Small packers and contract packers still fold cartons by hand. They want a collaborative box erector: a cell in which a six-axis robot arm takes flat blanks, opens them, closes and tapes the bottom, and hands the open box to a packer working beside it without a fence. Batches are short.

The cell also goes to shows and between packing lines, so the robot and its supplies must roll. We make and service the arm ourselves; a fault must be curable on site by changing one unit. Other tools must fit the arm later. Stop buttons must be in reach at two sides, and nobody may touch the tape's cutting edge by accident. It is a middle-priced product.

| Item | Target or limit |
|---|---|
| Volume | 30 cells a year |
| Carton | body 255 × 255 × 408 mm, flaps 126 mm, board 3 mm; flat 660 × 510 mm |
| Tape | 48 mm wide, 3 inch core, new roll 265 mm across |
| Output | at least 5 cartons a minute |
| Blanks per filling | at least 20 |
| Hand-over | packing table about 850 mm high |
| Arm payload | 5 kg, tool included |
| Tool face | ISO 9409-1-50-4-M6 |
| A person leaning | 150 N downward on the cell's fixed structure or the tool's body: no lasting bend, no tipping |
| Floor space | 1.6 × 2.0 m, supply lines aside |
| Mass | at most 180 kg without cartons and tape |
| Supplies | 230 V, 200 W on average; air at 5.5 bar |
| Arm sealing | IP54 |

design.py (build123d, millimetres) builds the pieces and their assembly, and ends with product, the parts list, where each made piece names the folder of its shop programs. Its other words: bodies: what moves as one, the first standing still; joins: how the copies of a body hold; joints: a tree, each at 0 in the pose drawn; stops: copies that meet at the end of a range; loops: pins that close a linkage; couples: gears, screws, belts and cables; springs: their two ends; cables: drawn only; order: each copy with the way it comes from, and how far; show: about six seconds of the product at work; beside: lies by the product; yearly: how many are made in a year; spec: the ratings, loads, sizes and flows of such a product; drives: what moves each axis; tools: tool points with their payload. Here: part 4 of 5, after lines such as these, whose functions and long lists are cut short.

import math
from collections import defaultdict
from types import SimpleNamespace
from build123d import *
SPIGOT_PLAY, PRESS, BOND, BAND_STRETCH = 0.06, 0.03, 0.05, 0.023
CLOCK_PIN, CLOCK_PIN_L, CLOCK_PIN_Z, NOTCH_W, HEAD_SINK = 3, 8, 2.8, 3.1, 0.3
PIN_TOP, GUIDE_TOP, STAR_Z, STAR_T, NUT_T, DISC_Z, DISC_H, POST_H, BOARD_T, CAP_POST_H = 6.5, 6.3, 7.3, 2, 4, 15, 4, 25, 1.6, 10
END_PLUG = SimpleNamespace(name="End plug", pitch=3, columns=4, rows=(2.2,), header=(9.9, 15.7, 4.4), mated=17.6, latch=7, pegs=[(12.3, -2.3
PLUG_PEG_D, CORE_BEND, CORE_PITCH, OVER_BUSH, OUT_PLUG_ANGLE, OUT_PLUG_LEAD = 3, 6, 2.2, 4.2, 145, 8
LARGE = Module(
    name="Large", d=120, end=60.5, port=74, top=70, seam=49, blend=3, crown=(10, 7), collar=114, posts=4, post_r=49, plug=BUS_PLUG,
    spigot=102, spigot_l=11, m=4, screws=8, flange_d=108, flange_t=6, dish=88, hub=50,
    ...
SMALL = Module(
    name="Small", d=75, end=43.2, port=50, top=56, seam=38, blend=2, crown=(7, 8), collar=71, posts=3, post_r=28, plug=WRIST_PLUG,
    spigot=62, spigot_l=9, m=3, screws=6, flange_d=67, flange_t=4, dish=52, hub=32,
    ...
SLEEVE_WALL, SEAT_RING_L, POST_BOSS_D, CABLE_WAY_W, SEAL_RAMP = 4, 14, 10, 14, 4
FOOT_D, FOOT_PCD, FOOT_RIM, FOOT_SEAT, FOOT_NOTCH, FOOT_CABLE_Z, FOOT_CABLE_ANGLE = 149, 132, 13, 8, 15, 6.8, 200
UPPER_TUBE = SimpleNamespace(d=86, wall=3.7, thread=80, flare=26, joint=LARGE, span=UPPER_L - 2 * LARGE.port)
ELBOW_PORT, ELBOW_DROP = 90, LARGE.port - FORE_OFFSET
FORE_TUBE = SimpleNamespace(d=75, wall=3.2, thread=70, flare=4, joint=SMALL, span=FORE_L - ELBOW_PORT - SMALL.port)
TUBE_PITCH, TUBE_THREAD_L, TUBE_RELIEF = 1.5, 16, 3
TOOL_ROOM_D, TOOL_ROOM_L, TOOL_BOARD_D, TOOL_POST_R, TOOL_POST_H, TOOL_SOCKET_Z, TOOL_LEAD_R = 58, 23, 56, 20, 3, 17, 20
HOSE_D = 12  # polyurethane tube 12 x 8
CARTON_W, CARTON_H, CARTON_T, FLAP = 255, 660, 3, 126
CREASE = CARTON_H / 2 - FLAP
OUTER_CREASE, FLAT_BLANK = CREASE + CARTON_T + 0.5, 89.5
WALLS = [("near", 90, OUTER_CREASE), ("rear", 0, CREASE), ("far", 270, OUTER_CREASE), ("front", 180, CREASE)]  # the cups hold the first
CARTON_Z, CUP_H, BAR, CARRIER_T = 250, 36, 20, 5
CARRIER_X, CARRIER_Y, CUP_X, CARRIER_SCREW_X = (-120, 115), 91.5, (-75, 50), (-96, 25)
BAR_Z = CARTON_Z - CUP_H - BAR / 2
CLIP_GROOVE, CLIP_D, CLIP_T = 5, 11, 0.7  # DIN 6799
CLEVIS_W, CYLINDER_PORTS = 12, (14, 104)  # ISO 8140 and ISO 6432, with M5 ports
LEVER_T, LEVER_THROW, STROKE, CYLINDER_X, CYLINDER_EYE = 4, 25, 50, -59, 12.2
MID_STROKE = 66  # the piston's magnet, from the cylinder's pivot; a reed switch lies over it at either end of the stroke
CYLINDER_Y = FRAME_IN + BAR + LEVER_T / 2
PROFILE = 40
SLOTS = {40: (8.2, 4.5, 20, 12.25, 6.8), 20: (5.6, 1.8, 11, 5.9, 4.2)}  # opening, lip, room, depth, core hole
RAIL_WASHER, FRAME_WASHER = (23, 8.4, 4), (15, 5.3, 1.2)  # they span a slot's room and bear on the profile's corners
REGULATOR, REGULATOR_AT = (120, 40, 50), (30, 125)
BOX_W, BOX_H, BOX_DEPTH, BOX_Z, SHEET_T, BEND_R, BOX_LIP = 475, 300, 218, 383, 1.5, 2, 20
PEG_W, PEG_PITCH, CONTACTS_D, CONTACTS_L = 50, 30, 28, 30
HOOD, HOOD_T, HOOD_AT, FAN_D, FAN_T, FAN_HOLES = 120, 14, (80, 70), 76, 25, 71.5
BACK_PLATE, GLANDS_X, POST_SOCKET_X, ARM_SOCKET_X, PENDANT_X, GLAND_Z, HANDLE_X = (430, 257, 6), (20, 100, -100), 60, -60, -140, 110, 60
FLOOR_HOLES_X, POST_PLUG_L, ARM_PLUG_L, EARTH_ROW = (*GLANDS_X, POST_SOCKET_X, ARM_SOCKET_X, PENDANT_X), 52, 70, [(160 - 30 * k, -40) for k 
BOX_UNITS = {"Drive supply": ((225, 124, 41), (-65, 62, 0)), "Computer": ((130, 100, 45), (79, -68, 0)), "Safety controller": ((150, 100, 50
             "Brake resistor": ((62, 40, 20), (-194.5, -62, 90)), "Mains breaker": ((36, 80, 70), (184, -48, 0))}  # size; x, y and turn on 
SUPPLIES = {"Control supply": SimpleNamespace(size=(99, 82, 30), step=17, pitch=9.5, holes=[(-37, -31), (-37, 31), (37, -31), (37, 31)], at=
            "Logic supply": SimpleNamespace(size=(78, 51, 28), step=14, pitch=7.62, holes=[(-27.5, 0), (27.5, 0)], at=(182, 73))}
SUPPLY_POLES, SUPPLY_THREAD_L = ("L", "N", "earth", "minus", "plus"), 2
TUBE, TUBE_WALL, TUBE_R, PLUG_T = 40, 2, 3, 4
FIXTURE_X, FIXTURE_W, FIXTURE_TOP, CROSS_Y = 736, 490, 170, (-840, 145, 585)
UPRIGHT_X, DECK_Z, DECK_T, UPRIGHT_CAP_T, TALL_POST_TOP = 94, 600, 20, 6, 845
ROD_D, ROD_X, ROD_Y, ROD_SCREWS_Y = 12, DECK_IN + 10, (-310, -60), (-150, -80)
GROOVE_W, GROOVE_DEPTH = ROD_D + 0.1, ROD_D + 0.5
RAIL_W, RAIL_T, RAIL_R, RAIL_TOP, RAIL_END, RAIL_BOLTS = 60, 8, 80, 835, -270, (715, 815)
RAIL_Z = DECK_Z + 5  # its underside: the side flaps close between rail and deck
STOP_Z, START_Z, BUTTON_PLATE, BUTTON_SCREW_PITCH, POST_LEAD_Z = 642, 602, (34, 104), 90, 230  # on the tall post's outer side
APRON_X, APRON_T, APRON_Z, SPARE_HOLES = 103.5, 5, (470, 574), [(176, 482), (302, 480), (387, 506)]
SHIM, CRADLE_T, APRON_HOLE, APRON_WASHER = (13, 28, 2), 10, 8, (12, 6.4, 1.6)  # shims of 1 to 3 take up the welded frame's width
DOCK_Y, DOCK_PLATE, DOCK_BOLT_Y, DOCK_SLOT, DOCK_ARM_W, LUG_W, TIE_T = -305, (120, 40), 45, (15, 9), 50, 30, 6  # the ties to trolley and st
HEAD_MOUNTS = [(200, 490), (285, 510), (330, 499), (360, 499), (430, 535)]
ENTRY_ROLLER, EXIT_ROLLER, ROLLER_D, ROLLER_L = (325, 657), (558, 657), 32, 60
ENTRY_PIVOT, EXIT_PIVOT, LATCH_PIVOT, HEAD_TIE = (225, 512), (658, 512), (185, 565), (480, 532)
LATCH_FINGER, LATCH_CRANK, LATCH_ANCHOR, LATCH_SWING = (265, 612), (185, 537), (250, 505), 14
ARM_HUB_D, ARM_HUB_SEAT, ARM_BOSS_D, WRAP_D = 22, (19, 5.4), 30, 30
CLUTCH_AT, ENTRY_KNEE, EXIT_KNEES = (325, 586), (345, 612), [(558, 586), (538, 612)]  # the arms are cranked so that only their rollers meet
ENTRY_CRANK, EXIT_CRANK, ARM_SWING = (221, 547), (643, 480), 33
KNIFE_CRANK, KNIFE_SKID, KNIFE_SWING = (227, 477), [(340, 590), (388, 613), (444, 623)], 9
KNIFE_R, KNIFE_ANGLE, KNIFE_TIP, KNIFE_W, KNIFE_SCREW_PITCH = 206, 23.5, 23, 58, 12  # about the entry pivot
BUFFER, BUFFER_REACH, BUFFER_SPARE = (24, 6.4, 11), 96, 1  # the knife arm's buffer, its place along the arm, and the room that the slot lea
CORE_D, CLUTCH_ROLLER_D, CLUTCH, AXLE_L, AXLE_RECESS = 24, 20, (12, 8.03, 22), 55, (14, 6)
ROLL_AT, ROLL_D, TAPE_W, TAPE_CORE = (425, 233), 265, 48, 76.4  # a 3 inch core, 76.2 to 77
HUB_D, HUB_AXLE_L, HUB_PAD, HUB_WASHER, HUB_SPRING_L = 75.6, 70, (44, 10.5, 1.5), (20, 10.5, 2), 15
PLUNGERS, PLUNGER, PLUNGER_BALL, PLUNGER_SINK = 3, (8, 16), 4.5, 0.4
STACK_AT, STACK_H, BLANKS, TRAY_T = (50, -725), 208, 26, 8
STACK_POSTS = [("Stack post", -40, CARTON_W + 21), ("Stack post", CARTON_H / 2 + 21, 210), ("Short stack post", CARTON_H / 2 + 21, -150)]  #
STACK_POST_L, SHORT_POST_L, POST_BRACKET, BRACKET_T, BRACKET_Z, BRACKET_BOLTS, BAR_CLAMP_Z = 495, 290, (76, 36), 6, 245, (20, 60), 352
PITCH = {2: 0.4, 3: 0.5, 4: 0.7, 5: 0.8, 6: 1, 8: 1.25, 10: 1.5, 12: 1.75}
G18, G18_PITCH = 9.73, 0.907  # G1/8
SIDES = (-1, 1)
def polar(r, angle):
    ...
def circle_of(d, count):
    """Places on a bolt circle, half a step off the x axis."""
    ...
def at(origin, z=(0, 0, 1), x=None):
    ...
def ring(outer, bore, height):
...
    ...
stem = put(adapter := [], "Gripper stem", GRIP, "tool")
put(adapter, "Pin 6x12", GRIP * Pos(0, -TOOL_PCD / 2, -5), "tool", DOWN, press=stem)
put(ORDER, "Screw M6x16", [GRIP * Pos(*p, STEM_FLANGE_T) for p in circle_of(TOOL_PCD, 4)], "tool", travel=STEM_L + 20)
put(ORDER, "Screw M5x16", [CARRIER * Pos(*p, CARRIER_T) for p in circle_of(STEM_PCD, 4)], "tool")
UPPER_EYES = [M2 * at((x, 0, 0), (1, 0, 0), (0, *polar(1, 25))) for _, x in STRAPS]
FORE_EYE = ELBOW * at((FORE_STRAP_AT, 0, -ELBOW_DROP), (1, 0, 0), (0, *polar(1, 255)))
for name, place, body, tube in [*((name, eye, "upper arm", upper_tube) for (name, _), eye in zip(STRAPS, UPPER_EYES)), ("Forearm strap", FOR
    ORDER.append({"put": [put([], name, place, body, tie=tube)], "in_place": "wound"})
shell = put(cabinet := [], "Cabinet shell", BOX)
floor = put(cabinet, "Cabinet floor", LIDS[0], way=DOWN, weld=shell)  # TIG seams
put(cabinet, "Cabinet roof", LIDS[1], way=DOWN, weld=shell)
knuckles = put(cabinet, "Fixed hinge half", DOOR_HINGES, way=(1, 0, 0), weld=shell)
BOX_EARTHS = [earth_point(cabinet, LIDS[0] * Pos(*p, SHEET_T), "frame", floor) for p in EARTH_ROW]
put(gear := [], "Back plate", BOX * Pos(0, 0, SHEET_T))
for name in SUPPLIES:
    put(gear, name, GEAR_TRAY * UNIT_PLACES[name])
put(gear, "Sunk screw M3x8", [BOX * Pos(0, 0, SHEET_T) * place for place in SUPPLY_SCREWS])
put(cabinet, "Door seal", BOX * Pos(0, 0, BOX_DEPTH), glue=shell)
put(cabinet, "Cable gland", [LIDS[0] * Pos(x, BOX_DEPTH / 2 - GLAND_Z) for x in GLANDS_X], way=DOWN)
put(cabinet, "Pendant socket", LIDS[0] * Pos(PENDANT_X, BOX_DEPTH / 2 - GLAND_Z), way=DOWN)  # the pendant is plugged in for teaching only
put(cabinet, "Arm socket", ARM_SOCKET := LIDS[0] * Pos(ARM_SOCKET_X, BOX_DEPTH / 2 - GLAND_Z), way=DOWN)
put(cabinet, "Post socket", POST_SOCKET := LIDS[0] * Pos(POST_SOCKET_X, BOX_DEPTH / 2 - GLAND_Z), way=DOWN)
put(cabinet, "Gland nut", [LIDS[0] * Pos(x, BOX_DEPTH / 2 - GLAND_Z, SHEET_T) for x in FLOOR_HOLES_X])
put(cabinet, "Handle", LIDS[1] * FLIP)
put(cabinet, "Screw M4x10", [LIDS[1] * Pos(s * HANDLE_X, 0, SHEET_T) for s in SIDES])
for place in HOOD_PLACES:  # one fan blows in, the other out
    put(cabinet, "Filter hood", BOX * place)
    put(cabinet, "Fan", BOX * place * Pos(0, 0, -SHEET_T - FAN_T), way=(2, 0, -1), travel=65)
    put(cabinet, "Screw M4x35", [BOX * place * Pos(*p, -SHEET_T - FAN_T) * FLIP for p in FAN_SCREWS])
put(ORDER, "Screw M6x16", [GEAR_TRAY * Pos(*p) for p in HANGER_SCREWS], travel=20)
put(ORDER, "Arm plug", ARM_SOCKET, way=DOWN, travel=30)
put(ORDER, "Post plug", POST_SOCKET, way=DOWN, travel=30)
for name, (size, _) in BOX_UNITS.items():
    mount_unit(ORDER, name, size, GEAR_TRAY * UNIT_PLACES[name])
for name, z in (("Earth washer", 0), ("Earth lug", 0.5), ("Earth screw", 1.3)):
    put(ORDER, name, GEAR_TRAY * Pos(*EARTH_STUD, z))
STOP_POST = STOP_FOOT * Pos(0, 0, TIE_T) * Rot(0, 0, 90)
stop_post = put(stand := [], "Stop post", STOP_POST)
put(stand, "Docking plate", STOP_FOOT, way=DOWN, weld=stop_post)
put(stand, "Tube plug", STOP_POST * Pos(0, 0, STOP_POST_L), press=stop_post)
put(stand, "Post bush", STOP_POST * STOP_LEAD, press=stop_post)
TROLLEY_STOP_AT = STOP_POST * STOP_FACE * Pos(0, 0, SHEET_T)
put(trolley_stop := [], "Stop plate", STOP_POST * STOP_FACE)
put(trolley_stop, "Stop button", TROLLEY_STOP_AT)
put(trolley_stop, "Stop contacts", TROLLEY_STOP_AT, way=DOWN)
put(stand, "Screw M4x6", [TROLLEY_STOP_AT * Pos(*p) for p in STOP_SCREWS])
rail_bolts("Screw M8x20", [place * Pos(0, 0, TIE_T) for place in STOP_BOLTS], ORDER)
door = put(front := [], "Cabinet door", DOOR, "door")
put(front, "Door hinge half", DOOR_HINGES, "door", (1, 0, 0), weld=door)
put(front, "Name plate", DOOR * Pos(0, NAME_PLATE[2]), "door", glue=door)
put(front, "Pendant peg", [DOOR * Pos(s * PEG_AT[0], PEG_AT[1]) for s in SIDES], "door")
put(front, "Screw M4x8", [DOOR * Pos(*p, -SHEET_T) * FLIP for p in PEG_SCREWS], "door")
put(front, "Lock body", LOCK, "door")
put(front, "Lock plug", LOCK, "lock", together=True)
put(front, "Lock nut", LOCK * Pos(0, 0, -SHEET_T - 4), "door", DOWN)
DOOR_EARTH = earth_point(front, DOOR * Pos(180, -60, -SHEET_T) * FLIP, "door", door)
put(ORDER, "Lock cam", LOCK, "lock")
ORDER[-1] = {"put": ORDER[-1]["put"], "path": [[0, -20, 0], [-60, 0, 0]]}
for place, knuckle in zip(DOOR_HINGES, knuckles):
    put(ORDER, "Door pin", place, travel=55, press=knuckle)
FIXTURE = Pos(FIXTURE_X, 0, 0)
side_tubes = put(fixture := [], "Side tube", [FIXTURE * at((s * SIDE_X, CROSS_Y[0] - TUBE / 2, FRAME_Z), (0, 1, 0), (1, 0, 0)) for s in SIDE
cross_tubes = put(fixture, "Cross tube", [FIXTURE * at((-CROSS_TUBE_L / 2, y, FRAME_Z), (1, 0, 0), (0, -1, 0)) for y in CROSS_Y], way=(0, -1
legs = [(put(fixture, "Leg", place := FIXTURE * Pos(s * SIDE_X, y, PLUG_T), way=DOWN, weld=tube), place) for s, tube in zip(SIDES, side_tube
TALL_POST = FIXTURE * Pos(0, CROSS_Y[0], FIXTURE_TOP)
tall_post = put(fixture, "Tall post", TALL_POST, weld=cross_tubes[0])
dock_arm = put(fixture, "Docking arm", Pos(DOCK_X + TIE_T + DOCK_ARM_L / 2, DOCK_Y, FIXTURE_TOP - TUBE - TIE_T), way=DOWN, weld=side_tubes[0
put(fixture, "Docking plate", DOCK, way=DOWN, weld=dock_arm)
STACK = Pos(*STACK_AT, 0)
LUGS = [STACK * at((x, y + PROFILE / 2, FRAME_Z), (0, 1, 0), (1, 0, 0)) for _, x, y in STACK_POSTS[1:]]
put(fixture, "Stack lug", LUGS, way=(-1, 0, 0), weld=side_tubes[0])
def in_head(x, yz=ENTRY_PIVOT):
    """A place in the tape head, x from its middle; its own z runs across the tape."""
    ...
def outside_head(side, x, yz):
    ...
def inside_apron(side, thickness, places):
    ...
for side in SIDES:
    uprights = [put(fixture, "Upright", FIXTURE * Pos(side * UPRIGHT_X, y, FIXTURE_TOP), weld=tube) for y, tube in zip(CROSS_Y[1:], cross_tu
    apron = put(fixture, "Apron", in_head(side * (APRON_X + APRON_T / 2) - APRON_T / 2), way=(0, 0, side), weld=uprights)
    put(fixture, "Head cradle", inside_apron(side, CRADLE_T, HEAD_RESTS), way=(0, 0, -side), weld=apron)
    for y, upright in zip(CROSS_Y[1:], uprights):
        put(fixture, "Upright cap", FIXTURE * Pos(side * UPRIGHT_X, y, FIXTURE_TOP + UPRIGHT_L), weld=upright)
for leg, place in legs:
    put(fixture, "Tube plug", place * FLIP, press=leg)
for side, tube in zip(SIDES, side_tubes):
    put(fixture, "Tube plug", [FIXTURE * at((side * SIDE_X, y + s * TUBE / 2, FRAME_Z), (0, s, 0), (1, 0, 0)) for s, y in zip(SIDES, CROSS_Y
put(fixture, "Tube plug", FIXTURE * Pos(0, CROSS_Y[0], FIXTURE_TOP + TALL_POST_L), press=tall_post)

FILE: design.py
put(fixture, "Folding rail", FIXTURE * Pos(0, RAIL_Y, RAIL_Z), way=(0, 1, 0))
put(fixture, "Sunk screw M6x70", [FIXTURE * at((0, RAIL_Y + RAIL_T, z), (0, 1, 0)) for z in RAIL_BOLTS], travel=80)
put(fixture, "Crush sleeve", [FIXTURE * at((0, RAIL_Y - TUBE_WALL, z), (0, -1, 0)) for z in RAIL_BOLTS], travel=50)

put(fixture, "Nut M6", [FIXTURE * at((0, RAIL_Y - TUBE, z), (0, -1, 0)) for z in RAIL_BOLTS])
put(fixture, "Post bush", TALL_POST * POST_LEAD, press=tall_post)
put(buttons := [], "Button plate", TALL_POST * BUTTONS)
START_AT, POST_STOP_AT = (TALL_POST * BUTTONS * Pos(*p, SHEET_T) for p in BUTTON_PLACES)
for name, place in (("Start", START_AT), ("Stop", POST_STOP_AT)):
    put(buttons, f"{name} button", place)
    put(buttons, f"{name} contacts", place, way=DOWN)
fit(fixture, "buttons", buttons, (1, 0, 0), 50)
put(fixture, "Screw M4x6", [TALL_POST * BUTTONS * Pos(*p, SHEET_T) for p in BUTTON_SCREWS])


def mount_roller(steps, name, group, arm, place):
    fit(steps, name, group, (1, 0, 0), 70)
    put(steps, "Roller axle", in_head(-ARM_IN, place), arm, travel=70)


def mount_post(side, x, place, body):
    seat = outside_head(side, x, place)
    post = put(head, "Link post", seat, body)
    put(head, "Screw M6x25", seat * Pos(0, 0, LINK_POST_L), body)
    return post


def hook_spring(side, crank, anchor, arm, name="Return spring", length=SPRING_L):
    """A return spring pulls 75 N at rest on a 35 crank: after the arms' weight, 13 N at each roller and 10 N at the blade."""
    mount_post(side, OUTER, anchor, "frame")
    start, end = (in_head(side * (x + sum(HOOK_GROOVE) / 2), p).position for x, p in ((ARM_OUT, crank), (OUTER, anchor)))
    pull = (end - start).normalized()
    coils = at((start + end - pull * length) / 2, pull, pull.cross(Vector(pull.Y, 0, 0)))
    SPRINGS.append({"copy": put(head, name, coils, way=(0, side * pull.Y, 0), travel=30), "from": [arm, point(coils)], "to": ["frame", point(coils, (0, 0, length))]})


def hubbed_arm(name, hub, side, pivot):
    """The first steps of an arm: its hub and both bushes are pressed in."""
    body, end = name.lower(), outside_head(side, ARM_HUB_END, pivot)
    arm = put(steps := [], name, in_head(min(side * ARM_IN, side * ARM_OUT), pivot), body)
    sleeve = put(steps, hub, end * FLIP, body, press=arm)
    put(steps, "Arm bush", [end, end * FLIP * Pos(0, 0, ARM_HUBS[hub])], body, press=sleeve)
    return steps


def side_plate(steps, name, side):
    """The standoffs are screwed to it from inside, and stay on when the head is lifted out."""
    cheek = put(steps, name, in_head(min(side * INNER, side * OUTER)))
    put(steps, "Head standoff", [outside_head(side, OUTER, p) for p in HEAD_MOUNTS])
    put(steps, "Sunk screw M5x16", [outside_head(side, INNER + HEAD_SINK, p) * FLIP for p in HEAD_MOUNTS])
    return cheek


roll_plate = side_plate(head := [], "Roll plate", -1)
put(head, "Head spacer", [in_head(-INNER, p) for p in SPACERS])
put(head, "Screw M6x16", [outside_head(-1, OUTER, p) for p in SPACERS])
fit(head, "guard latch", hubbed_arm("Guard latch", "Long arm hub", -1, LATCH_PIVOT), (1, 0, 0), 80)
for name, hub, pivot, roller in (("Entry arm", "Short arm hub", ENTRY_PIVOT, ENTRY_ROLLER), ("Exit arm", "Long arm hub", EXIT_PIVOT, EXIT_ROLLER)):
    body, arm = name.lower(), hubbed_arm(name, hub, -1, pivot)
    core = put(tyred := [], "Roller", in_head(0.5 - ARM_IN, roller), body + " roller")
    put(tyred, "Roller tyre", in_head(1.5 - ARM_IN, roller), body + " roller", travel=70, press=core)
    mount_roller(arm, body + " roller", tyred, body, roller)
    if pivot is ENTRY_PIVOT:
        core = put(clutched := [], "One way roller", in_head(0.5 - ARM_IN, CLUTCH_AT), "one way roller")
        put(clutched, "Roller clutch", in_head(0.5 - ARM_IN + (ROLLER_L - CLUTCH[2]) / 2, CLUTCH_AT), "one way roller", travel=60, press=core)
        mount_roller(arm, "one way roller", clutched, body, CLUTCH_AT)
        put(arm, "Tape guide", in_head(-ARM_IN), body, travel=70)
        put(arm, "Knife guard", in_head(-ARM_IN), body, travel=70)
        put(arm, "Forming screw", [in_head(HEAD_SINK - ARM_OUT) * Pos(h.at) * FLIP for h in GUARD_HOLES + GUIDE_HOLES], body)
    fit(head, body, arm, (1, 0, 0), 80)
put(head, "Wrap roller", in_head(-WRAP_L / 2), "wrap roller", travel=80)
arm = hubbed_arm("Knife arm", "Short arm hub", 1, ENTRY_PIVOT)
put(arm, "Tape knife", in_head(ARM_IN) * KNIFE, "knife arm", DOWN)
put(arm, "Sunk screw M4x16", [in_head(ARM_OUT - HEAD_SINK) * Pos(*p) for p in KNIFE_SCREWS], "knife arm")
fit(head, "knife arm", arm, (1, 0, 0), 80)
knife_plate = side_plate(cover := [], "Head plate", 1)
knife_buffer = put(cover, "Knife buffer", in_head(INNER, BUFFER_AT) * FLIP)
put(cover, "Screw M6x16", in_head(INNER - BUFFER[2], BUFFER_AT) * FLIP)
fit(head, "head plate", cover, (1, 0, 0), 40)
put(head, "Screw M6x16", [outside_head(1, OUTER, p) for p in SPACERS])
# Link, posts and springs lie outside the plates, clear of the tape
slope = math.degrees(math.atan2(*about(EXIT_CRANK, ENTRY_CRANK)[::-1]))
put(head, "Arm link", in_head(0.3 - ARM_OUT - POST_NECK, ENTRY_CRANK) * Rot(0, 0, slope), "arm link", DOWN)
mount_post(-1, ARM_OUT, ENTRY_CRANK, "entry arm")
exit_post = mount_post(-1, ARM_OUT, EXIT_CRANK, "exit arm")
knife_post = mount_post(1, ARM_OUT, KNIFE_CRANK, "knife arm")
latch_post = mount_post(-1, ARM_OUT, LATCH_CRANK, "guard latch")
hook_spring(-1, LATCH_CRANK, LATCH_ANCHOR, "guard latch", "Latch spring", LATCH_SPRING_L)  # 2 to 3 N at the finger
hook_spring(-1, EXIT_CRANK, RETURN_ANCHOR, "exit arm")
hook_spring(1, KNIFE_CRANK, KNIFE_ANCHOR, "knife arm")
# The spring presses the hub on a cork pad with 50 N, which brakes the roll with 0.27 N m
HUB = in_head(HUB_PAD[2] - INNER, ROLL_AT)
put(head, "Hub brake pad", in_head(-INNER, ROLL_AT), travel=90, glue=roll_plate)
hub = put(head, "Roll hub", HUB, "tape roll")
balls = []  # three sprung balls clamp the core with 22 N each: it goes on with about 65 N, comes off with 35, and slips at 1.2 N m
for seat in PLUNGER_SEATS:
    put(head, "Ball plunger", HUB * seat * Pos(0, 0, -PLUNGER_SINK), "tape roll", travel=30)
    balls.append(put(head, "Plunger ball", HUB * seat * Pos(0, 0, (TAPE_CORE - HUB_D - PLUNGER_BALL) / 2 + PRESS), "tape roll", together=True))
put(head, "Hub washer", HUB * Pos(0, 0, HUB_SEAT))
put(head, "Hub spring", HUB * Pos(0, 0, HUB_SEAT + HUB_WASHER[2]))
put(head, "Hub axle", in_head(-INNER, ROLL_AT), travel=90)
put(head, "Nut M8", outside_head(-1, OUTER, ROLL_AT))
fit(fixture, "tape head", head, (0, 0, 1), 500)
for side, deck, plough in zip(SIDES, ("Deck strip", "Far deck strip"), ("Folding rod", "Far folding rod")):
    put(fixture, "Apron washer", [outside_head(side, APRON_X + APRON_T, p) for p in HEAD_MOUNTS])
    put(fixture, "Screw M6x20", [outside_head(side, APRON_X + APRON_T + APRON_WASHER[2], p) for p in HEAD_MOUNTS])
    put(fixture, "Head shim", inside_apron(side, SHIM[2], HEAD_MOUNTS), way=(0, 1, 0), travel=100)  # before the screws are tightened
    put(guide := [], deck, FIXTURE * Pos(0, 0, DECK_Z - DECK_T))
    put(guide, plough, FIXTURE * Pos(side * ROD_X, 0, DECK_Z - GROOVE_DEPTH + ROD_D / 2))
    put(guide, "Screw M5x16", [FIXTURE * Pos(side * ROD_X, y, DECK_Z - DECK_T) * FLIP for y in ROD_SCREWS_Y])
    fit(fixture, deck.lower(), guide, (side, 0, 0), 150)
    put(fixture, "Sunk screw M6x30", [FIXTURE * Pos(side * UPRIGHT_X, y, DECK_Z - HEAD_SINK) for y in CROSS_Y[1:]])
fixture.append({"put": [put([], "Tape roll", HUB * Pos(0, 0, HUB_COLLAR), "tape roll", clamp=balls)], "path": [[100, 0, 0], [0, 0, 85], [250, 0, 0]]})  # as in service, between the uprights
fit(ORDER, "fixture", fixture, (1, 0, 0), 300)
rail_bolts("Screw M8x20", [place * Pos(0, 0, TIE_T) for place in DOCK_BOLTS], ORDER)
UNLATCHED = {"guard latch": -LATCH_SWING}
joint("guard latch", "frame", "guard latch", in_head(-ARM_IN, LATCH_PIVOT), range=[-LATCH_SWING, 0])
joint("exit arm", "frame", "exit arm", in_head(-ARM_IN, EXIT_PIVOT), range=[0, ARM_SWING], after=UNLATCHED)
joint("entry arm", "frame", "entry arm", in_head(-ARM_IN), range=[-ARM_SWING - 1, 0], after=UNLATCHED)
joint("knife arm", "frame", "knife arm", in_head(ARM_IN), range=[-KNIFE_SWING, 0])
joint("arm link", "entry arm", "arm link", in_head(-OUTER - 2, ENTRY_CRANK), after=UNLATCHED)
STOPS.extend({"joint": "guard latch", "at": end, "between": [latch_post, roll_plate]} for end in (-LATCH_SWING, 0))
LOOPS.append({"between": ["arm link", "exit arm"], "at": point(in_head(-OUTER - 2, EXIT_CRANK)), "axis": [1, 0, 0]})
STOPS.extend({"joint": "exit arm", "at": end, "between": [exit_post, roll_plate]} for end in (0, ARM_SWING))
STOPS.extend({"joint": "knife arm", "at": end, "between": pair} for end, pair in ((-KNIFE_SWING, [knife_post, knife_plate]), (0, ["Knife arm-1", knife_buffer])))
joint("wrap roller", "entry arm", "wrap roller", in_head(-WRAP_L / 4))
joint("one way roller", "entry arm", "one way roller", in_head(0, CLUTCH_AT))
joint("entry roller", "entry arm", "entry arm roller", in_head(0, ENTRY_ROLLER))
joint("exit roller", "exit arm", "exit arm roller", in_head(0, EXIT_ROLLER))
joint("tape roll", "frame", "tape roll", in_head(0, ROLL_AT))

# ---- Blank stack and carton ----
tray = put(magazine := [], "Stack tray", STACK)
for name, x, y in STACK_POSTS:
    put(magazine, name, STACK * Pos(x, y, TRAY_T))
    put(magazine, "Sunk screw M8x25", STACK * Pos(x, y) * FLIP)
BRACKET = STACK * Pos(STACK_POSTS[1][1] + PROFILE / 2, STACK_POSTS[1][2], BRACKET_Z)
BRACKET_SEATS = [BRACKET * at((0, 0, z), (1, 0, 0), (0, 0, 1)) for z in BRACKET_BOLTS]
put(magazine, "Slot nut", [place * Pos(0, 0, -SLOTS[PROFILE][1]) for place in [*(lug * Rot(0, 0, -90) for lug in LUGS), *BRACKET_SEATS]], way=(1, 0, 0), travel=STACK_POST_L)
put(magazine, "Post bracket", BRACKET, way=(1, 0, 0))
put(magazine, "Screw M8x16", [place * Pos(0, 0, BRACKET_T) for place in BRACKET_SEATS], travel=100)
fit(ORDER, "magazine", magazine, (-1, 0, 0), 300)
rail_bolts("Screw M8x20", [place * Pos(0, 0, TIE_T) for place in LUGS], ORDER)
put(ORDER, "Blank stack", STACK * Pos(0, 0, TRAY_T), way=(-1, -1, 0.2), travel=100, rests=tray)
put(ORDER, "Bar clamp", STACK * at((*STACK_POSTS[1][1:], BAR_CLAMP_Z), DOWN, (0, 1, 0)) * Rot(25, 0, 0), way=(0, 1, 0), travel=60, clamp="Stack post-2")
put(ORDER, "Bar clamp", Pos(470, -925, 12) * Rot(0, 0, -78))
CARTON = GRIP * Pos(0, 0, CARTON_Z + CARTON_W / 2)
ORDER.append({"put": [], "from": direction(CARTON, (-1, 0, 1)), "travel": 60})
CORNERS = {(x, z): CARTON * at((x * (CARTON_W / 2 - CARTON_T), 0, z * (CARTON_W / 2 - CARTON_T)), (0, 1, 0)) for x in SIDES for z in SIDES}
joint("blank", "tool", "rear wall", CORNERS[1, -1], range=[0, FLAT_BLANK], after={"fold": 90}, holds_by="load")
joint("far crease", "rear wall", "far wall", CORNERS[1, 1], range=[-FLAT_BLANK, 0], after={"fold": 90})
joint("front crease", "tool", "front wall", CORNERS[-1, -1], range=[0, FLAT_BLANK], after={"fold": 90})
LOOPS.append({"between": ["far wall", "front wall"], "at": point(CORNERS[-1, 1]), "axis": direction(CORNERS[-1, 1])})
for name, angle, root in WALLS:
    wall, body, flap = CARTON * Rot(0, angle, 0) * Pos(CARTON_W / 2 - CARTON_T, 0, 0), "tool" if name == "near" else f"{name} wall", f"{name} flap"
    put(ORDER, "Carton" if root == CREASE else "Carton side", wall, body, together=True)
    joint(flap, body, flap, wall * Pos(0, root, 0), range=[0, 90], flexes=put(ORDER, "Carton flap", wall * Pos(0, root, 0), flap, together=True), holds_by="load")


# ================= Wiring and air =================
def into_plug(body, place, p, start, side, clear=0, way=1):
    """A core that comes square to a board at start, up (1) or down (-1), and bends into a bus plug: power to the outer poles of the top row, data between or below them."""
    x, y, _ = (place.inverse() * start).position
    row = p.rows[-1 if side else 0]
    crest, pole = max(row, clear), math.copysign(abs(side) * (p.columns - 1) * p.pitch / 2, y)
    return [via(body, place, (x, y, crest - way * CORE_BEND), (0, 0, way)), *(via(body, place, q, (1, 0, 0)) for q in ((x + CORE_BEND, y, crest), (1, pole, row)))]


def through_tube(k, side):
    """From the output end of a joint, up its cable tube and over to the plug on top of its board."""
    _, j, M, _, case, _ = AXES[k]
    top, y = M * Pos(0, 0, j.board_z + BOARD_T), side * CORE_PITCH
    return [via(case, M, (0, y, j.nose + 6), (0, 0, 1))] + into_plug(case, top * j.in_plug, j.plug, top * Pos(0, y), side, OVER_BUSH)


def to_branch(k, side):
    """From a board's other plug, down through its notch, past the motor and out through the branch."""
    _, j, M, _, case, _ = AXES[k]
    top, x, y = M * Pos(0, 0, j.board_z + BOARD_T), j.stator_d / 2 + SLEEVE_WALL + 2.5, side * CORE_PITCH
    return back(into_plug(case, top * j.out_plug, j.plug, top * Pos(j.notch_r, y), side)) + [via(case, M, (x, y, 11), DOWN), via(case, M, (x + 10, y, 0), (1, 0, 0))]


def run(body, place, points, first=None, last=None):
    """A smooth way through points."""
    points = [Vector(p) for p in points]
    ways = [(b - p).normalized() + (p - a).normalized() for a, p, b in zip(points, points[1:], points[2:])]
    return [via(body, place, tuple(p), tuple(way)) for p, way in zip(points, [first or points[1] - points[0], *ways, last or points[-1] - points[-2]])]


def coil(place, r, turns, rise, shrink=0):
    return [via("frame", place, (*polar(r - shrink * k / 6, 60 * k), rise * k / 6), (*polar(1, 60 * k + 90), 0)) for k in range(6 * turns + 1)]


# 48 V and its return, 1.5 mm2 to the elbow and 0.75 mm2 in PTFE beyond, and the jacketed data pair: the arm cable's cores to the first board, then from plug to plug
for d, wrist_d, side, colour in ((2.2, 1.8, -1, "red plastic"), (2.2, 1.8, 1, "black plastic"), (2, 2, 0, "white plastic")):
    y = side * CORE_PITCH
    bend = [via("forearm", ELBOW, (22, y, -50), (1, 0, -0.6)), via("forearm", ELBOW, (ELBOW_PORT, y, -ELBOW_DROP), (1, 0, 0))]
    inlet = [via("frame", FOOT * FOOT_CABLE, (0, y, z), DOWN) for z in (-28, 12 - FOOT_D / 2)]
    for way in (inlet + through_tube(0, side), to_branch(0, side)[:-1] + through_tube(1, side), to_branch(1, side) + back(to_branch(2, -side))):
        cable(d, way, colour)
    for way in (back(through_tube(2, side)) + bend + back(to_branch(3, side)), *(back(through_tube(k, side)) + back(to_branch(k + 1, side)[:-1]) for k in (3, 4)),
                back(through_tube(5, side)) + into_plug("tool", PLACES[END_PLUG.name][0], END_PLUG, M6 * Pos(0, y), side, way=-1)):
        cable(wrist_d, way, colour)
cable(2, [via("tool", TOOL_BOARD, (0, TOOL_LEAD_R + 2, BOARD_T + 1.2), (0, 1, 0)), via("tool", TOOL * TOOL_SOCKET, (0, 0, -7), (0, 0, 1))], "grey plastic")  # to the tool socket


def terminal(name, where):
    """A named pole of an enclosed supply, or a place along the terminal ledge of another unit in the cabinet."""
    if name in SUPPLIES:
        spot = supply_terminal(SUPPLIES[name], where)
    else:
        _, width, height = BOX_UNITS[name][0]
        spot = where, 5 - width / 2, height / 2
    return tuple(point(Pos(0, 0, SHEET_T + BACK_PLATE[2]) * UNIT_PLACES[name], spot))


def wire(d, a, b, level, colour, last=DOWN):
    """A lead in the cabinet that rises from a terminal, crosses at its own level and ends at b"""
    step = (Vector(*b[:2]) - Vector(*a[:2])) / 4
    cable(d, run("frame", BOX, [a, Vector(*a[:2], level) + step, Vector(*b[:2], level) - step, b], (0, 0, 1), last), colour)


def from_cabinet(start, k):
    x = GLANDS_X[k]
    return [via("frame", BOX, start, (0, 0, 1)), via("frame", BOX, (*start[:2], 62), (0, 0, 1)), *(via("frame", BOX, (x, y - BOX_H / 2, GLAND_Z), (0, -1, 0)) for y in (14, -27))]


wire(7, terminal("Mains breaker", -8), terminal("Drive supply", 80), 112, "grey plastic")  # mains
for pole, x, level, colour in (("L", 95, 85, "brown plastic"), ("N", 103, 65, "blue plastic")):  # mains
    wire(3, terminal("Drive supply", x), terminal("Control supply", pole), level, colour)
    wire(3, terminal("Control supply", pole), terminal("Logic supply", pole), level, colour)
wire(5, terminal("Drive supply", -70), terminal("Safety controller", -35), 80, "red plastic")  # 48 V
for pole, x, level, colour in (("plus", 48, 95, "red plastic"), ("minus", 42, 88, "black plastic")):
    wire(2.5, terminal("Control supply", pole), terminal("Safety controller", x), level, colour)  # 24 V
    wire(2.5, terminal("Logic supply", pole), terminal("Computer", x), level + 8, colour)  # 12 V
wire(5, terminal("Brake resistor", -15), terminal("Safety controller", -15), 105, "red plastic")
wire(5, terminal("Computer", -25), terminal("Safety controller", 58), 70, "blue plastic")  # network
wire(5, terminal("Safety controller", 32), (POST_SOCKET_X, 10 - BOX_H / 2, GLAND_Z), 92, "yellow plastic", (0, -1, 0))  # the tall post's buttons
for unit, x in (("Computer", -50), ("Safety controller", -48)):  # the pendant's screen, and its own stop
    wire(3, terminal(unit, x), (PENDANT_X, 10 - BOX_H / 2, GLAND_Z + 2 * (x + 49)), 128, "grey plastic", (0, -1, 0))
wire(8, terminal("Safety controller", 20), (ARM_SOCKET_X, 10 - BOX_H / 2, GLAND_Z), 100, "black rubber", (0, -1, 0))  # 48 V and data
for side in SIDES:  # fans
    for pole, off, colour in (("plus", 1, "red plastic"), ("minus", -1, "black plastic")):
        wire(1.4, terminal("Logic supply", pole), (side * (BOX_W / 2 - SHEET_T - FAN_T), HOOD_AT[0], HOOD_AT[1] + off), 70 + off, colour, (side, 0, 0))
# Earth: one lead to each stud of the floor, from the door (with slack), the cord, the three supplies and the back plate
EARTHED = [terminal("Mains breaker", 14), terminal("Logic supply", "earth"), terminal("Control supply", "earth"), terminal("Drive supply", 68), (EARTH_STUD[0] + 11, EARTH_STUD[1], SHEET_T + BACK_PLATE[2] + 5)]
DOOR_LOOP = [via("frame", BOX, (160, -22, 178), (0, 1, 0)), via("door", BOX, (180, 2, 183), (1, 0, 0.2)), via("door", BOX, (199, -24, 186), (0, -1, 0))]  # it rounds the shell's lip with the door wide open
EARTH_WAYS = [[*DOOR_LOOP, via("door", DOOR_EARTH, (0, 0, 0), DOWN)], *([via("frame", BOX, (x, y, level), DOWN) for level in (90, z)] for x, y, z in EARTHED)]
for lug, way in zip(BOX_EARTHS, EARTH_WAYS):
    cable(3, [via("frame", lug, (0, 0, 0), (0, 0, 1)), via("frame", lug, (-8, 0, 35), (-0.4, 0, 1)), *way], "green plastic")
# Mains cord
cable(12, from_cabinet(terminal("Mains breaker", 8), 1) + run("frame", WORLD, [(-200, -200, 160), (-225, -380, 120), (-290, -430, 10), (-466, -514, 6), (-607, -588, 6), (-716, -699, 6)]))
# Arm cable, from its plug under the cabinet to the clamp in the foot, with its spare length coiled on the cabinet
ROOF = BOX_Z + BOX_H / 2

cable(8, [via("frame", ARM_SOCKET, (0, 0, z), DOWN) for z in (-40, -ARM_PLUG_L)] + run("frame", WORLD, [(-155, 90, 122), (-105, 135, 160), (-50, 170, 260), (-50, 150, 500), (-85, 100, ROOF + 45)])
      + coil(Pos(-225, 25, ROOF + 52) * Rot(0, -20, 0) * FLIP, 95, 6, -8.5, 6) + [via("frame", WORLD, (-190, -45, 672), (-0.3, -1, 0.2))]
      + [via("frame", FOOT * FOOT_CABLE, (0, 0, z), DOWN) for z in (60, 14, -28)])
# The dump valve's lead, and the shop's air, over its spare coil to the regulator
AIR = AIR_PANEL * REGULATOR_PLACE
cable(6, from_cabinet(terminal("Safety controller", 68), 0) + run("frame", WORLD, [(-150, 70, 165), (-60, 130, 220), (40, 110, 330)]) + [via("frame", AIR, (-REGULATOR[0] / 2, 0, REGULATOR[2] / 2), (1, 0, 0))])
cable(HOSE_D, run("frame", WORLD, [(-575, 716, 7), (-250, 770, 7), (34, 800, 7), (120, 650, 7), (70, 420, 50), (-30, 270, 230), (-40, 215, 480), (-75, 130, ROOF + 60)])
      + coil(Pos(-238, 25, ROOF + 58) * Rot(0, -24, 0) * FLIP, 130, 3, -14.5, 5)[:-1] + run("frame", WORLD, [(-10, 160, 600), (90, 125, 570)])
      + [via("frame", AIR, (REGULATOR[0] / 4, 0, REGULATOR[2] + 5), DOWN)])
# Air line along the arm; its loops allow the cycle's travel, to which the controller is set, and not the two turns that each axis has
EYE_R = [t.d / 2 + HOSE_D / 2 + 2.5 for t in (UPPER_TUBE, FORE_TUBE)]
VALVE, *EJECTORS, DISTRIBUTOR, JUNCTION = [CARRIER * place * Pos(0, 0, size[2] + 5) for _, size, place in AIR_PLACES]
cable(HOSE_D, [via("frame", AIR, (-REGULATOR[0] / 4, 0, REGULATOR[2] + 5), (0, 0, 1))]
      + run("frame", WORLD, [(170, 125, 495), (235, -10, 470), (240, -170, 420), (170, -240, 430), (78, -240, 480), (-85, -245, 548), (-174, -170, 625), (-168, -140, 712)])
      + [via("upper arm", eye, (EYE_R[0], 0, 0), (0, 0, 1)) for eye in UPPER_EYES[::-1]] + run("upper arm", M2, [(335, 5, 72), (322, -60, 62)], (0.2, -1, 0.1))
      + run("forearm", ELBOW, [(190, -105, 70), (235, -115, 0)], (1, -0.3, -0.6), (-0.1, 0.2, -1)) + [via("forearm", FORE_EYE, (EYE_R[1] + 25, 15, -45), (-1, -0.6, 0)), via("forearm", FORE_EYE, (EYE_R[1], 0, 0), (0, 0, 1))]
      + run("forearm", ELBOW, [(330, -45, -130), (440, -10, -110), (490, -20, -20)]) + run("tool", GRIP, [(-62, -35, 10), (-70, -10, 85)]) + [via("tool", DISTRIBUTOR, (-9, 0, 0), DOWN)])
# Tool lead, from the wrist's socket to the junction box
cable(7, [via("tool", TOOL * TOOL_SOCKET, (0, 0, 9), (0, 0, 1))] + run("tool", GRIP, [(5, -85, 25), (30, -40, 75), (65, -60, 120), (98, -85, 160)]) + [via("tool", JUNCTION, (-35, 0, -14), (1, 0, 0))])


def arch(d, a, b, rise):
    """A tube or lead on the carrier that leaves a and b along their z."""
    middle = (a.position + b.position) / 2 + Vector(direction(GRIP, DOWN)) * rise
    cable(d, [via("tool", a, (0, 0, 0), (0, 0, 1)), via("tool", WORLD, tuple(middle), tuple(b.position - a.position)), via("tool", b, (0, 0, 0), DOWN)])


# On the carrier: air to valve and ejectors, on to cylinders and cups, and the leads of valve, ejectors and reed switches
arch(6, DISTRIBUTOR * Pos(9, 0), VALVE, 26)
TWIN_LEAD = [(-1, "brown plastic"), (1, "blue plastic")]  # place beside the middle, colour
for off, colour in TWIN_LEAD:
    cable(1.4, [via("tool", JUNCTION, (off, 0, 0), (0, 0, 1)), via("tool", GRIP, (0, 24 + off, 150), (-1, 0, 0)), via("tool", VALVE, (22 + off, 10, -18), (0, -1, 0))], colour)
for side, word, ejector in zip(SIDES, ("upper", "lower"), EJECTORS):
    for port, z, fitting in zip((28, 14), CYLINDER_PORTS, PLACES["Cylinder fitting"][side + 1:]):
        x = CYLINDER_X + z
        cable(4, [via("tool", VALVE, (side * port, 0, 0), (0, 0, 1)), via("tool", GRIP, ((x - 85) / 2, side * 80, 120 - x / 5), (x + 85, side * 110, 0)), via(f"{word} cylinder", fitting, (0, 0, 14), DOWN)])
    arch(6, DISTRIBUTOR * Pos(27 * side, 0), ejector, 48)
    arch(2.5, JUNCTION * Pos(14 * side, 0), ejector * Pos(34.5, 0, -5), 22)
    for port, x in zip((-25, 25), CUP_X):
        cable(6, [via("tool", ejector, (port, 0, 0), (0, 0, 1)), via("tool", GRIP, (port - 12, side * 68, 130), (0, side, 0)),
                  via("tool", GRIP, (x - math.copysign(7, x), side * CARRIER_Y, BAR_Z - BAR / 2 - 15), (x, 0, 0))])
    for off, colour in TWIN_LEAD:
        cable(1.4, [via(f"{word} cylinder", GRIP, (CYLINDER_X + MID_STROKE + side * STROKE / 2, side * CYLINDER_Y + off, BAR_Z - 17), DOWN), via("tool", GRIP, (65, side * 80 + off, 138), (1, -side, 0)),
                    via("tool", JUNCTION, (28 * side + off, 0, 0), DOWN)], colour)
# The lead of the trolley's stop: from the cabinet's floor into its post
cable(8, from_cabinet(terminal("Safety controller", -62), 2) + run("frame", WORLD, [(-215, 140, 165), (-250, 215, 180)])
      + [via("frame", STOP_POST * STOP_LEAD, (0, 0, z), DOWN) for z in (30, -6)] + [via("frame", STOP_POST, (-13, -8, z), (0, 0, 1)) for z in (90, STOP_Z - STOP_POST_Z - 40)]
      + [via("frame", TROLLEY_STOP_AT, (0, 0, -CONTACTS_L - 4), (0, 1, 0))])
# The lead of the buttons on the tall post: down inside it and along the floor to its plug under the cabinet
cable(8, [via("frame", POST_SOCKET, (0, 0, z), DOWN) for z in (-34, -POST_PLUG_L)] + run("frame", WORLD, [(-150, -110, 150), (-90, -235, 105), (0, -262, 25), (120, -255, 4), (300, -235, 4), (450, -330, 4), (620, -560, 4), (720, -700, 110)])
      + [via("frame", TALL_POST * POST_LEAD, (0, 0, z), DOWN) for z in (30, -6)] + [via("frame", TALL_POST, (-13, -8, z - FIXTURE_TOP), (0, 0, 1)) for z in (POST_LEAD_Z + 30, START_Z - 40)]
      + [via("frame", START_AT, (0, 0, -CONTACTS_L - 4), (0, 1, 0))])
cable(4, [via("frame", place, (0, 0, -CONTACTS_L - 2), (0, 1, 0)) for place in (START_AT, POST_STOP_AT)], "yellow plastic")


def wrapped(centre, d, *angles):
    way = math.copysign(90, angles[-1] - angles[0])
    return [via("frame", in_head(10, centre), (*polar(d / 2 + 0.5, a), 0), (*polar(1, a + way), 0)) for a in angles]


cable(1, wrapped(ROLL_AT, ROLL_D, 45, 60) + wrapped(ENTRY_PIVOT, WRAP_D, 240, 200, 160, 116) + wrapped(CLUTCH_AT, CLUTCH_ROLLER_D, -64, -20, 22) + wrapped(ENTRY_ROLLER, ROLLER_D, 202, 180)
      + [via("frame", in_head(10, ENTRY_ROLLER), (-ROLLER_D / 2, 40, 0), (0, 1, 0))], "#8d8468 plastic")

# ================= Pieces =================
ALU, EXTRUSION, STEEL, SHEET, TURNING, POM = "aluminium 6061-T6", "aluminium 6063-T6", "mild steel S235", "steel DC01", "free-cutting steel 11SMnPb30", "acetal (POM)"
ARM_GREY, CAP_BLUE, STAND_GREY, BOX_GREY, FRAME_BLUE, BRIGHT, BLACK = "#77797c paint", "#9cc0de plastic", "#8e9092 paint", "#4b4e52 paint", "#1f3159 paint", "aluminium", "black paint"
PIECES = {}


def made(names, material, finish, **more):
    for name in names.split(", "):
        PIECES[name] = {"folder": name.lower().replace(" ", "_"), "material": material, "finish": finish, **more}


def bought(name, sold_as, material, finish, grams, **more):
    PIECES[name] = {"bought": sold_as, "material": material, "finish": finish, "grams": grams, **more}


def thread(male, d, z0, z1, xy=(0, 0), pitch=None):
    return {"male": male, "d": d, "pitch": pitch or PITCH[d], "from": [*xy, z0], "to": [*xy, z1]}


for j, frame, torque, grams in ((LARGE, 25, 1.4, (102, 290, 740, 200, 190, 120, 100, 9, 17)), (SMALL, 14, 0.25, (43, 106, 190, 31, 42, 35, 23, 3, 5))):
    size, bore_text = j.name, " x ".join(map(str, j.bearing))
    gear = f"high-torque strain wave reducer, hat unit {frame} with crossed roller bearing, 101 to 1, {87 if j is LARGE else 10} N m"
    motor = f"frameless torque motor {j.stator_d} x {j.stack}, bore {j.rotor_bore}, {torque} N m rated and three times that at peak, wound for 3100 rpm at 48 V"
    made(f"{size} housing", "aluminium A356", ARM_GREY)
    made(f"{size} cap", "PA12", CAP_BLUE)
    made(f"{size} gasket", "foam", "black rubber")
    made(f"{size} band", "rubber EPDM", "#3c3e41 plastic")
    made(f"{size} output flange, {size} seal plate, {size} cable tube", ALU, BRIGHT)
    made(f"{size} rotor shaft", "steel C45", "steel", threads=[thread(True, j.star_seat, j.deck + STAR_Z + 1.5, j.deck + DISC_Z, pitch=1)])
    made(f"{size} star wheel", "steel C45", "blackened steel")
    made(f"{size} slide ring, {size} tube bush", POM, "#d5d6d8 plastic")
    made(f"{size} drive board", "FR4", "green plastic")
    bought(f"{size} flexspline", gear, "alloy steel", "bright steel", grams[0])
    bought(f"{size} roller bearing ring", gear, "bearing steel", "grey steel", grams[1])
    bought(f"{size} circular spline", gear, "alloy steel", "blackened steel", grams[2],
           threads=[thread(False, j.m, j.face, j.face + j.output_screw - j.flange_t + 1.5, p) for p in circle_of(j.spline_pcd, j.spline_screws)])
    bought(f"{size} wave generator", gear, "bearing steel", "bright steel", grams[3])
    bought(f"{size} stator", motor, "laminated silicon steel", "steel", grams[4])
    bought(f"{size} windings", motor, "copper, potted", "copper", grams[5])
    bought(f"{size} rotor", motor, "steel ring with neodymium magnets", "nickel", grams[6])
    bought(f"{size} bearing inner ring", f"thin section ball bearing {bore_text}, radial, sealed", "bearing steel", "bright steel", grams[7])
    bought(f"{size} bearing outer ring", f"thin section ball bearing {bore_text}, radial, sealed", "bearing steel", "bright steel", grams[8])
    bought(f"{size} lip seal", f"shaft seal {' x '.join(map(str, j.seal))} NBR", "rubber NBR", "black rubber", j.seal[2])
    made(f"{size} ring nut", "steel C45", "blackened steel", threads=[thread(False, j.star_seat, 0, NUT_T, pitch=1)])
    bought(f"{size} slip spring", f"nested wave spring washer for a {j.star_seat} mm shaft, {290 if j is LARGE else 100} N", "spring steel", "steel", 2.2 if j is LARGE else 0.5, flexible=True)
    bought(f"{size} cable bush", f"rubber cable bush for a {j.tube_d - 1} mm hole", "rubber", "black rubber", j.tube_d ** 2 / 1800)
    bought(f"{size} encoder disc", f"optical encoder disc {j.disc_d} on a hub, bore {j.disc_seat}", "aluminium", "chrome", j.disc_d / 10)
    bought(f"{size} magnet ring", f"magnetic encoder ring {j.magnet_d}, bore {j.tube_d}, absolute 18 bit", "steel and ferrite", "dark grey plastic", j.magnet_d / 4)
bought("Large wave spring", "bearing preload wave spring washer 41.6 x 35 x 0.5, free height 4, 75 N at 2", "spring steel", "steel", 1.6, flexible=True)
bought("Small wave spring", "bearing preload wave spring washer 25.6 x 21.4 x 0.3, free height 3.2, 40 N at 1.4", "spring steel", "steel", 0.4, flexible=True)
for name, t in (("Upper", UPPER_TUBE), ("Forearm", FORE_TUBE)):
    made(f"{name} tube", ALU, BRIGHT, threads=[thread(False, t.thread, z, z + TUBE_THREAD_L, pitch=TUBE_PITCH) for z in (0, tube_length(t) - TUBE_THREAD_L)])
    made(f"{name} tube end", ALU, BRIGHT, threads=[thread(True, t.thread, t.flare, t.flare + TUBE_THREAD_L, pitch=TUBE_PITCH)])
made("Elbow piece", "aluminium A356", ARM_GREY)
made("Foot, Cable clamp, Tool flange, Gripper stem, Cup bar, Cylinder post, Hinge block, Pendant peg, Head standoff, Back plate, Stack tray", ALU, BRIGHT)
made("Name plate", "aluminium 5052-H32", BRIGHT)
made("Carrier plate", ALU, BLACK)
made("Tool board", "FR4", "green plastic")
made("Brake pin", "alloy steel 42CrMo4", "steel")
made("Brake pin guide", "steel C45", "steel")
made("Brake spring, Return spring, Latch spring, Hub spring", "spring steel", "steel")
made("Edge bar, Frame long bar, Frame cross bar, Castor rail, Spacer rail, Long rail, Stack post, Short stack post", EXTRUSION, BRIGHT)
made("Fold lever, Entry arm, Exit arm, Knife arm, Guard latch, Arm link, Folding rail", "structural steel S355", "zinc steel")
made("Base plate, Column, Top plate, Foot gusset, Head gusset, Air panel, Hanger", STEEL, STAND_GREY)
made("Cabinet shell, Cabinet floor, Cabinet roof, Cabinet door", SHEET, BOX_GREY)
made("Door seal", "foam", "black rubber")
made("Side tube, Cross tube, Leg, Tall post, Stop post, Upright, Upright cap, Docking arm, Docking plate, Stack lug", STEEL, FRAME_BLUE)
made("Apron, Head cradle", STEEL, "#33363b paint")
made("Head plate, Roll plate", "structural steel S355", BLACK)
made("Folding rod, Far folding rod", "alloy steel 42CrMo4", "blackened steel")
made("Short arm hub, Long arm hub, Link post", TURNING, "zinc steel")
made("Head spacer", "hardened shaft steel", "bright steel")
made("Head shim", "stainless steel 304", "steel")
made("Deck strip, Far deck strip, One way roller", ALU, BRIGHT)
made("Roller, Wrap roller, Roll hub", POM, "black plastic")
made("Roller tyre", "rubber EPDM", "black rubber")
made("Tape guide, Knife guard", "PA12", "black plastic")
made("Hub brake pad", "cork", "cork")
made("Button plate, Stop plate", SHEET, "yellow paint")
for name in PLACES:
    for word, standard in (("Screw ", "ISO4762"), ("Sunk screw ", "ISO10642"), ("Nut ", "ISO4032"), ("Pin ", "ISO2338")):
        if name.startswith(word):
            PIECES[name] = {"bought": f"{standard} {name[len(word):]}"}
for name, size in (("Clocking pin", "3x8"), ("Foot dowel", "8x16")):
    PIECES[name] = {"bought": f"ISO2338 {size}"}
SOLENOID, CASTOR = "tubular push solenoid 1.5 W held, 96 ohm, pulled in at 48 V, 11 x 12 on a bridge, stroke 3", "swivel castor 75 x 25, stem M8, brake, 60 kg"
CYLINDER, CUP = "round air cylinder 16 x 50 with rod clevis, magnetic piston, 121 N at 6 bar", "bellows suction cup 40 mm, 1.5 folds, polyurethane, G1/8 male, 42 N"
CAM_LOCK, DOOR_HINGE, STOP = "quarter-turn cam lock 19 x 22", "weld-on hinge 50 x 9", "mushroom emergency stop, M22, two break contacts"
START = "push button, M22, one make contact"
bought("Solenoid", SOLENOID, "steel and copper", "zinc steel", 9)
bought("Solenoid plunger", SOLENOID, "steel", "steel", 1.2, threads=[thread(True, 2, 8, 3.5)])
for name, length, stud, depth in (("Board post", POST_H, 6, 7), ("Cap post", CAP_POST_H, 6, 7)):
    bought(name, f"male-female hexagon standoff M3 x {length} + {stud}, brass", "brass", "brass", length / 5, threads=[thread(True, 3, 0, -stud), thread(False, 3, length, length - depth)])
bought("Tool board post", "round spacer M3 x 3, bore 3.2, outside 6, nylon", "PA6", "white plastic", 0.1)
bought("Bus plug", "keyed crimp plug and right-angle board socket, 2 x 2 poles at 4.2, for 1.5 mm2, 600 V 13 A", "PA6", "white plastic", 4)
bought("Wrist plug", "keyed crimp plug and right-angle board socket, 2 x 2 poles at 3, for 0.75 mm2, 600 V 8.5 A", "PA6", "black plastic", 1.8)
bought("End plug", "keyed crimp plug and right-angle board socket, 4 poles in a row at 3, for 0.75 mm2, 600 V 8.5 A", "PA6", "black plastic", 1.8)
bought("Motor plug", "keyed plug and board socket, 3 poles, 60 V 15 A", "PA6", "white plastic", 1)
bought("Brake plug", "keyed plug and board socket, 2 poles, 60 V 3 A", "PA6", "white plastic", 0.3)
bought("Tool plug", "keyed plug and board socket, 8 poles, 60 V 2 A", "PA6", "white plastic", 0.6)
bought("Optical reader", "reflective encoder read head 3.3 V", "epoxy", "black plastic", 0.3)
bought("Magnetic reader", "magnetic encoder read head 3.3 V, absolute", "epoxy", "black plastic", 0.3)
bought("Tool socket", "circular connector M8, 8 pins, panel, 30 V 1.5 A", "brass", "nickel", 5, threads=[thread(True, 8, 0, -7, pitch=1)])
bought("Foot bush", "strain relief bush for 8 mm cable", "rubber", "black rubber", 2)
bought("Post bush", "strain relief bush for 8 mm cable", "rubber", "black rubber", 2)
bought("Black strap", "hook-and-loop hose strap 14 wide, for 86 tube", "fabric", "black plastic", 6, flexible=True)
bought("White strap", "hook-and-loop hose strap 20 wide, for 86 tube", "fabric", "white plastic", 8, flexible=True)
bought("Forearm strap", "hook-and-loop hose strap 14 wide, for 75 tube", "fabric", "black plastic", 6, flexible=True)
bought("Hinge bush", "dry-running collar bush, bore 6, seat 8", POM, "dark grey plastic", 0.4)
bought("Hinge pin", "headed pin 6 m6 x 38 with a clip groove", "steel", "bright steel", 9.6)
bought("Clevis pin", "headed clevis pin 6 x 15 with a clip groove", "steel", "zinc steel", 4.5)
PIECES["Pin clip"] = {"bought": f"DIN6799 {CLIP_GROOVE}", "flexible": True}
bought("Frame washer", "large washer ISO 7093, 5.3 x 15 x 1.2", "steel", "zinc steel", 1.5)
bought("Rail washer", "heavy washer DIN 6340, 8.4 x 23 x 4", "steel", "zinc steel", 11)
bought("Cylinder fitting", "push-in fitting M5, 4 mm tube", "brass", "nickel", 4, threads=[thread(True, 5, 0, -3.5)])
bought("Cylinder barrel", CYLINDER, "stainless steel 304 and aluminium", "dark grey paint", 80, threads=[{**thread(False, 5, 0, 0), "from": [10, 0, z], "to": [5, 0, z]} for z in CYLINDER_PORTS])
bought("Cylinder rod", CYLINDER, "stainless steel", "chrome", 55)
bought("Reed switch", "cylinder reed switch 24 V on a clamp band", "PA6", "black plastic", 5, flexible=True)
for name, d, length, m, m_length in (("Cylinder pivot", 6, 12, 5, 9.5), ("Roller axle", 8, AXLE_L, 6, 6), ("Hub axle", 10, HUB_AXLE_L, 8, 13)):  # the roller axle's thread is cut back to the arm's thickness
    grade = ", hardened to 58 HRC and ground to h6" if name == "Roller axle" else ""
    bought(name, f"shoulder screw {d} x {length}, M{m}{grade}", "alloy steel", "steel", round(d * d * (length + 8) / 140), threads=[thread(True, m, 0, -m_length)])
bought("Cup fitting", CUP, "brass", "nickel", 12, threads=[thread(True, G18, 0, -7.5, pitch=G18_PITCH)])
bought("Suction cup", CUP, "polyurethane rubber", "black rubber", 7, flexible=True)
bought("Push-in elbow", "push-in elbow G1/8, 6 mm tube", "brass and PBT", "black plastic", 11, threads=[thread(True, G18, 0, -6, pitch=G18_PITCH)])
bought("Fold valve", "pneumatic solenoid valve 5/2 on a base with twin throttled outlets for 4 mm tube, 24 V DC 1 W", "aluminium", "black plastic", 95)
bought("Ejector", "vacuum ejector with valve, blow-off and vacuum switch, 24 V DC 2 W", "PA6 and brass", "black plastic", 85)
bought("Air distributor", "push-in air distributor, one inlet for 12 mm tube and three outlets for 6", "PBT and brass", "black plastic", 38)
bought("Junction box", "passive sensor and actuator junction box, five sockets", "PA6", "black plastic", 40)
bought("Filter regulator", "filter-regulator with dump valve, G1/4 with push-in ports for 12 mm tube, 24 V DC 2 W", "aluminium", "dark grey plastic", 420)
bought("Carton", "corrugated carton 255 x 255 x 408", "card", "#c19e76 paint", 66, prop=True)
bought("Carton side", "corrugated carton 255 x 255 x 408", "card", "#c19e76 paint", 67, prop=True)
bought("Carton flap", "corrugated carton 255 x 255 x 408", "card", "#c19e76 paint", 16, prop=True)
bought("Blank stack", "stack of 26 flat corrugated cartons", "card", "#cfae80 paint", 8600, prop=True)
bought("Tape roll", "packing tape 48 mm on a 76 mm core", "PP", "#a48c50 plastic", 2200, prop=True)
bought("Slot nut", "T-slot nut for profile, slot 8, M8", "mild steel", "zinc steel", 12.6, threads=[thread(False, 8, 1.2, -6.4)])
bought("Rail cap", "profile end cap 40 x 40", "PA6", "black plastic", 6)
bought("Castor head", CASTOR, "zinc steel", "zinc steel", 63, threads=[thread(True, 8, 0, 11.5)])
bought("Castor fork", CASTOR, "zinc steel", "zinc steel", 156)
bought("Castor pedal", CASTOR, "PA6", "#c8423c plastic", 18)
bought("Castor wheel", CASTOR, "polyurethane", "#37383a plastic", 101)
bought("Drive supply", "fused servo supply on mounting ears, 230 V to 48 V, 600 W", "aluminium", BRIGHT, 1000)
bought("Mains breaker", "two-pole circuit breaker and main switch, 230 V 6 A, on a panel foot with an earth terminal", "PA6", "white plastic", 220)
for name, rating, grams in (("Control supply", "24 V 50 W, 2.2 A, 99 x 82 x 30", 230), ("Logic supply", "12 V 25 W, 2.1 A, 78 x 51 x 28", 170)):
    bought(name, f"enclosed power supply {rating}", "aluminium", BRIGHT, grams, threads=[thread(False, 3, 0, SUPPLY_THREAD_L, p) for p in SUPPLIES[name].holes])
bought("Computer", "fanless industrial computer 12 V 15 W", "aluminium", "dark grey paint", 700)
bought("Safety controller", "safety controller with two 48 V 30 A contactors, 16 inputs and 16 outputs, 24 V 5 W", "PC", "yellow plastic", 600)
bought("Brake resistor", "braking chopper with resistor 48 V", "aluminium", BRIGHT, 130)
bought("Fan", "axial fan 80 x 80 x 25, 12 V 2 W", "PBT-GF30", "black plastic", 70)
bought("Filter hood", "louvred fan filter 120 x 120", "ABS", "#2c2d30 plastic", 90, threads=[thread(False, 4, 0, 10, p) for p in FAN_SCREWS])
bought("Handle", "bridge handle 120, M4", "PA6", "black plastic", 55, threads=[thread(False, 4, 0, 10, (s * HANDLE_X, 0)) for s in SIDES])
bought("Cable gland", "cable gland M20x1.5 with cord grip, for 6 to 12 mm", "PA6", "black plastic", 9, threads=[thread(True, 20, 0, 8, pitch=1.5)])
bought("Gland nut", "gland lock nut M20x1.5", "PA6", "black plastic", 2, threads=[thread(False, 20, 0, 6, pitch=1.5)])

bought("Stop button", STOP, "PA6", "red plastic", 30, threads=[thread(True, 22, 0, -12, pitch=1)])
bought("Stop contacts", STOP, "PA6", "black plastic", 22, threads=[thread(False, 22, -SHEET_T, -13, pitch=1)])
bought("Start button", START, "PA6", "green plastic", 14, threads=[thread(True, 22, 0, -12, pitch=1)])
bought("Start contacts", START, "PA6", "black plastic", 20, threads=[thread(False, 22, -SHEET_T, -13, pitch=1)])
bought("Pendant socket", "circular panel connector M20x1.5, 12 pins, with bridging cap", "brass", "nickel", 40, threads=[thread(True, 20, 0, 10, pitch=1.5)])
bought("Arm socket", "circular power connector M23, panel socket M20x1.5, 6 poles, 250 V 20 A", "brass", "nickel", 50, threads=[thread(True, 20, 0, 10, pitch=1.5), thread(True, 23, -6, -19, pitch=1)])
bought("Arm plug", "circular power connector M23, cable plug with cord grip, 6 poles, 250 V 20 A", "brass", "nickel", 110, threads=[thread(False, 23, -9, -19, pitch=1)])
bought("Post socket", "circular signal connector M12, panel part M20x1.5, 8 poles, 30 V 2 A", "brass", "nickel", 30, threads=[thread(True, 20, 0, 10, pitch=1.5), thread(True, 12, -6, -14, pitch=1)])
bought("Post plug", "circular signal connector M12, cable part with cord grip for 8 mm cable, 8 poles, 30 V 2 A", "brass", "nickel", 40, threads=[thread(False, 12, -7, -14, pitch=1)])
bought("Earth stud", "weld stud M4 x 8", STEEL, "copper", 1, threads=[thread(True, 4, 0.8, 8)])
bought("Earth lug", "crimp ring terminal M4, 1.5 mm2", "copper", "zinc steel", 1)
bought("Earth washer", "serrated lock washer M4", "spring steel", "zinc steel", 0.1)
PIECES["Earth screw"] = {"bought": "ISO4762 M4x6"}
bought("Crush sleeve", "spacer sleeve 10 x 6.4 x 38", "steel", "zinc steel", 14)
bought("Lock body", CAM_LOCK, "zinc", BLACK, 30, threads=[thread(True, 19, 0, -22, pitch=1)])
bought("Lock nut", CAM_LOCK, "steel", "zinc steel", 8, threads=[thread(False, 19, 0, 4, pitch=1)])
bought("Lock plug", CAM_LOCK, "zinc", BLACK, 22)
bought("Lock cam", CAM_LOCK, "steel", "zinc steel", 9)
bought("Fixed hinge half", DOOR_HINGE, STEEL, BOX_GREY, 15)
bought("Door hinge half", DOOR_HINGE, STEEL, BOX_GREY, 15)
bought("Door pin", "headed grooved pin 5 x 45", "steel", "zinc steel", 8)
bought("Tube plug", "tube end plug for tube 40 x 40 x 2", "LDPE", "black plastic", 10)
bought("Tape knife", "toothed tape knife 55 mm in a holder 6 thick", "tool steel O1, hardened", "blackened steel", 59, threads=[thread(False, 4, 0, -12, (0, s * KNIFE_SCREW_PITCH / 2)) for s in SIDES])
bought("Knife buffer", "stop buffer 24 x 11, polyurethane 80A on a steel sleeve, bore 6.4", "polyurethane and steel", "black rubber", 9)
bought("Roller clutch", "drawn cup roller clutch with bearings HFL0822, 8 x 12 x 22", "bearing steel", "bright steel", 7)
bought("Forming screw", "countersunk thread-forming screw for plastics 4 x 16", "steel", "zinc steel", 1.6, threads=[thread(True, 4, -3, -16, pitch=-1.8)])
BALL_PLUNGER = "ball plunger M8 x 16 with a locking patch, slotted at the ball's end, stroke 1.5, 15 to 30 N"
bought("Ball plunger", BALL_PLUNGER, "mild steel", "blackened steel", 4.8, threads=[thread(True, PLUNGER[0], 0, -PLUNGER[1])])
bought("Plunger ball", BALL_PLUNGER, "hardened steel", "bright steel", 0.4)
bought("Arm bush", "flanged plain bush 10 x 12 x 10, flange 18, plastic", "filled pa6 with solid lubricant", "dark grey plastic", 0.7)
bought("Post bracket", "die-cast angle bracket 80 x 80 for profile 40, slot 8", "aluminium", BRIGHT, 130)
PIECES["Apron washer"] = {"bought": "ISO7089 M6"}
PIECES["Hub washer"] = {"bought": "ISO7089 M10"}
bought("Bar clamp", "one-hand bar clamp 150", "PA6-GF30 and steel", "#23273a plastic", 330)


def copies(name, piece):
    return [place * piece for place in PLACES[name]]


if __name__ == "__main__":
    assembly = Compound(children=[
        *copies("Long rail", make_long_rail()),  # Long rail
        *copies("Slot nut", make_slot_nut()),  # Slot nut
        *copies("Spacer rail", make_spacer_rail()),  # Spacer rail
        *copies("Rail washer", ring(*RAIL_WASHER)),  # Rail washer
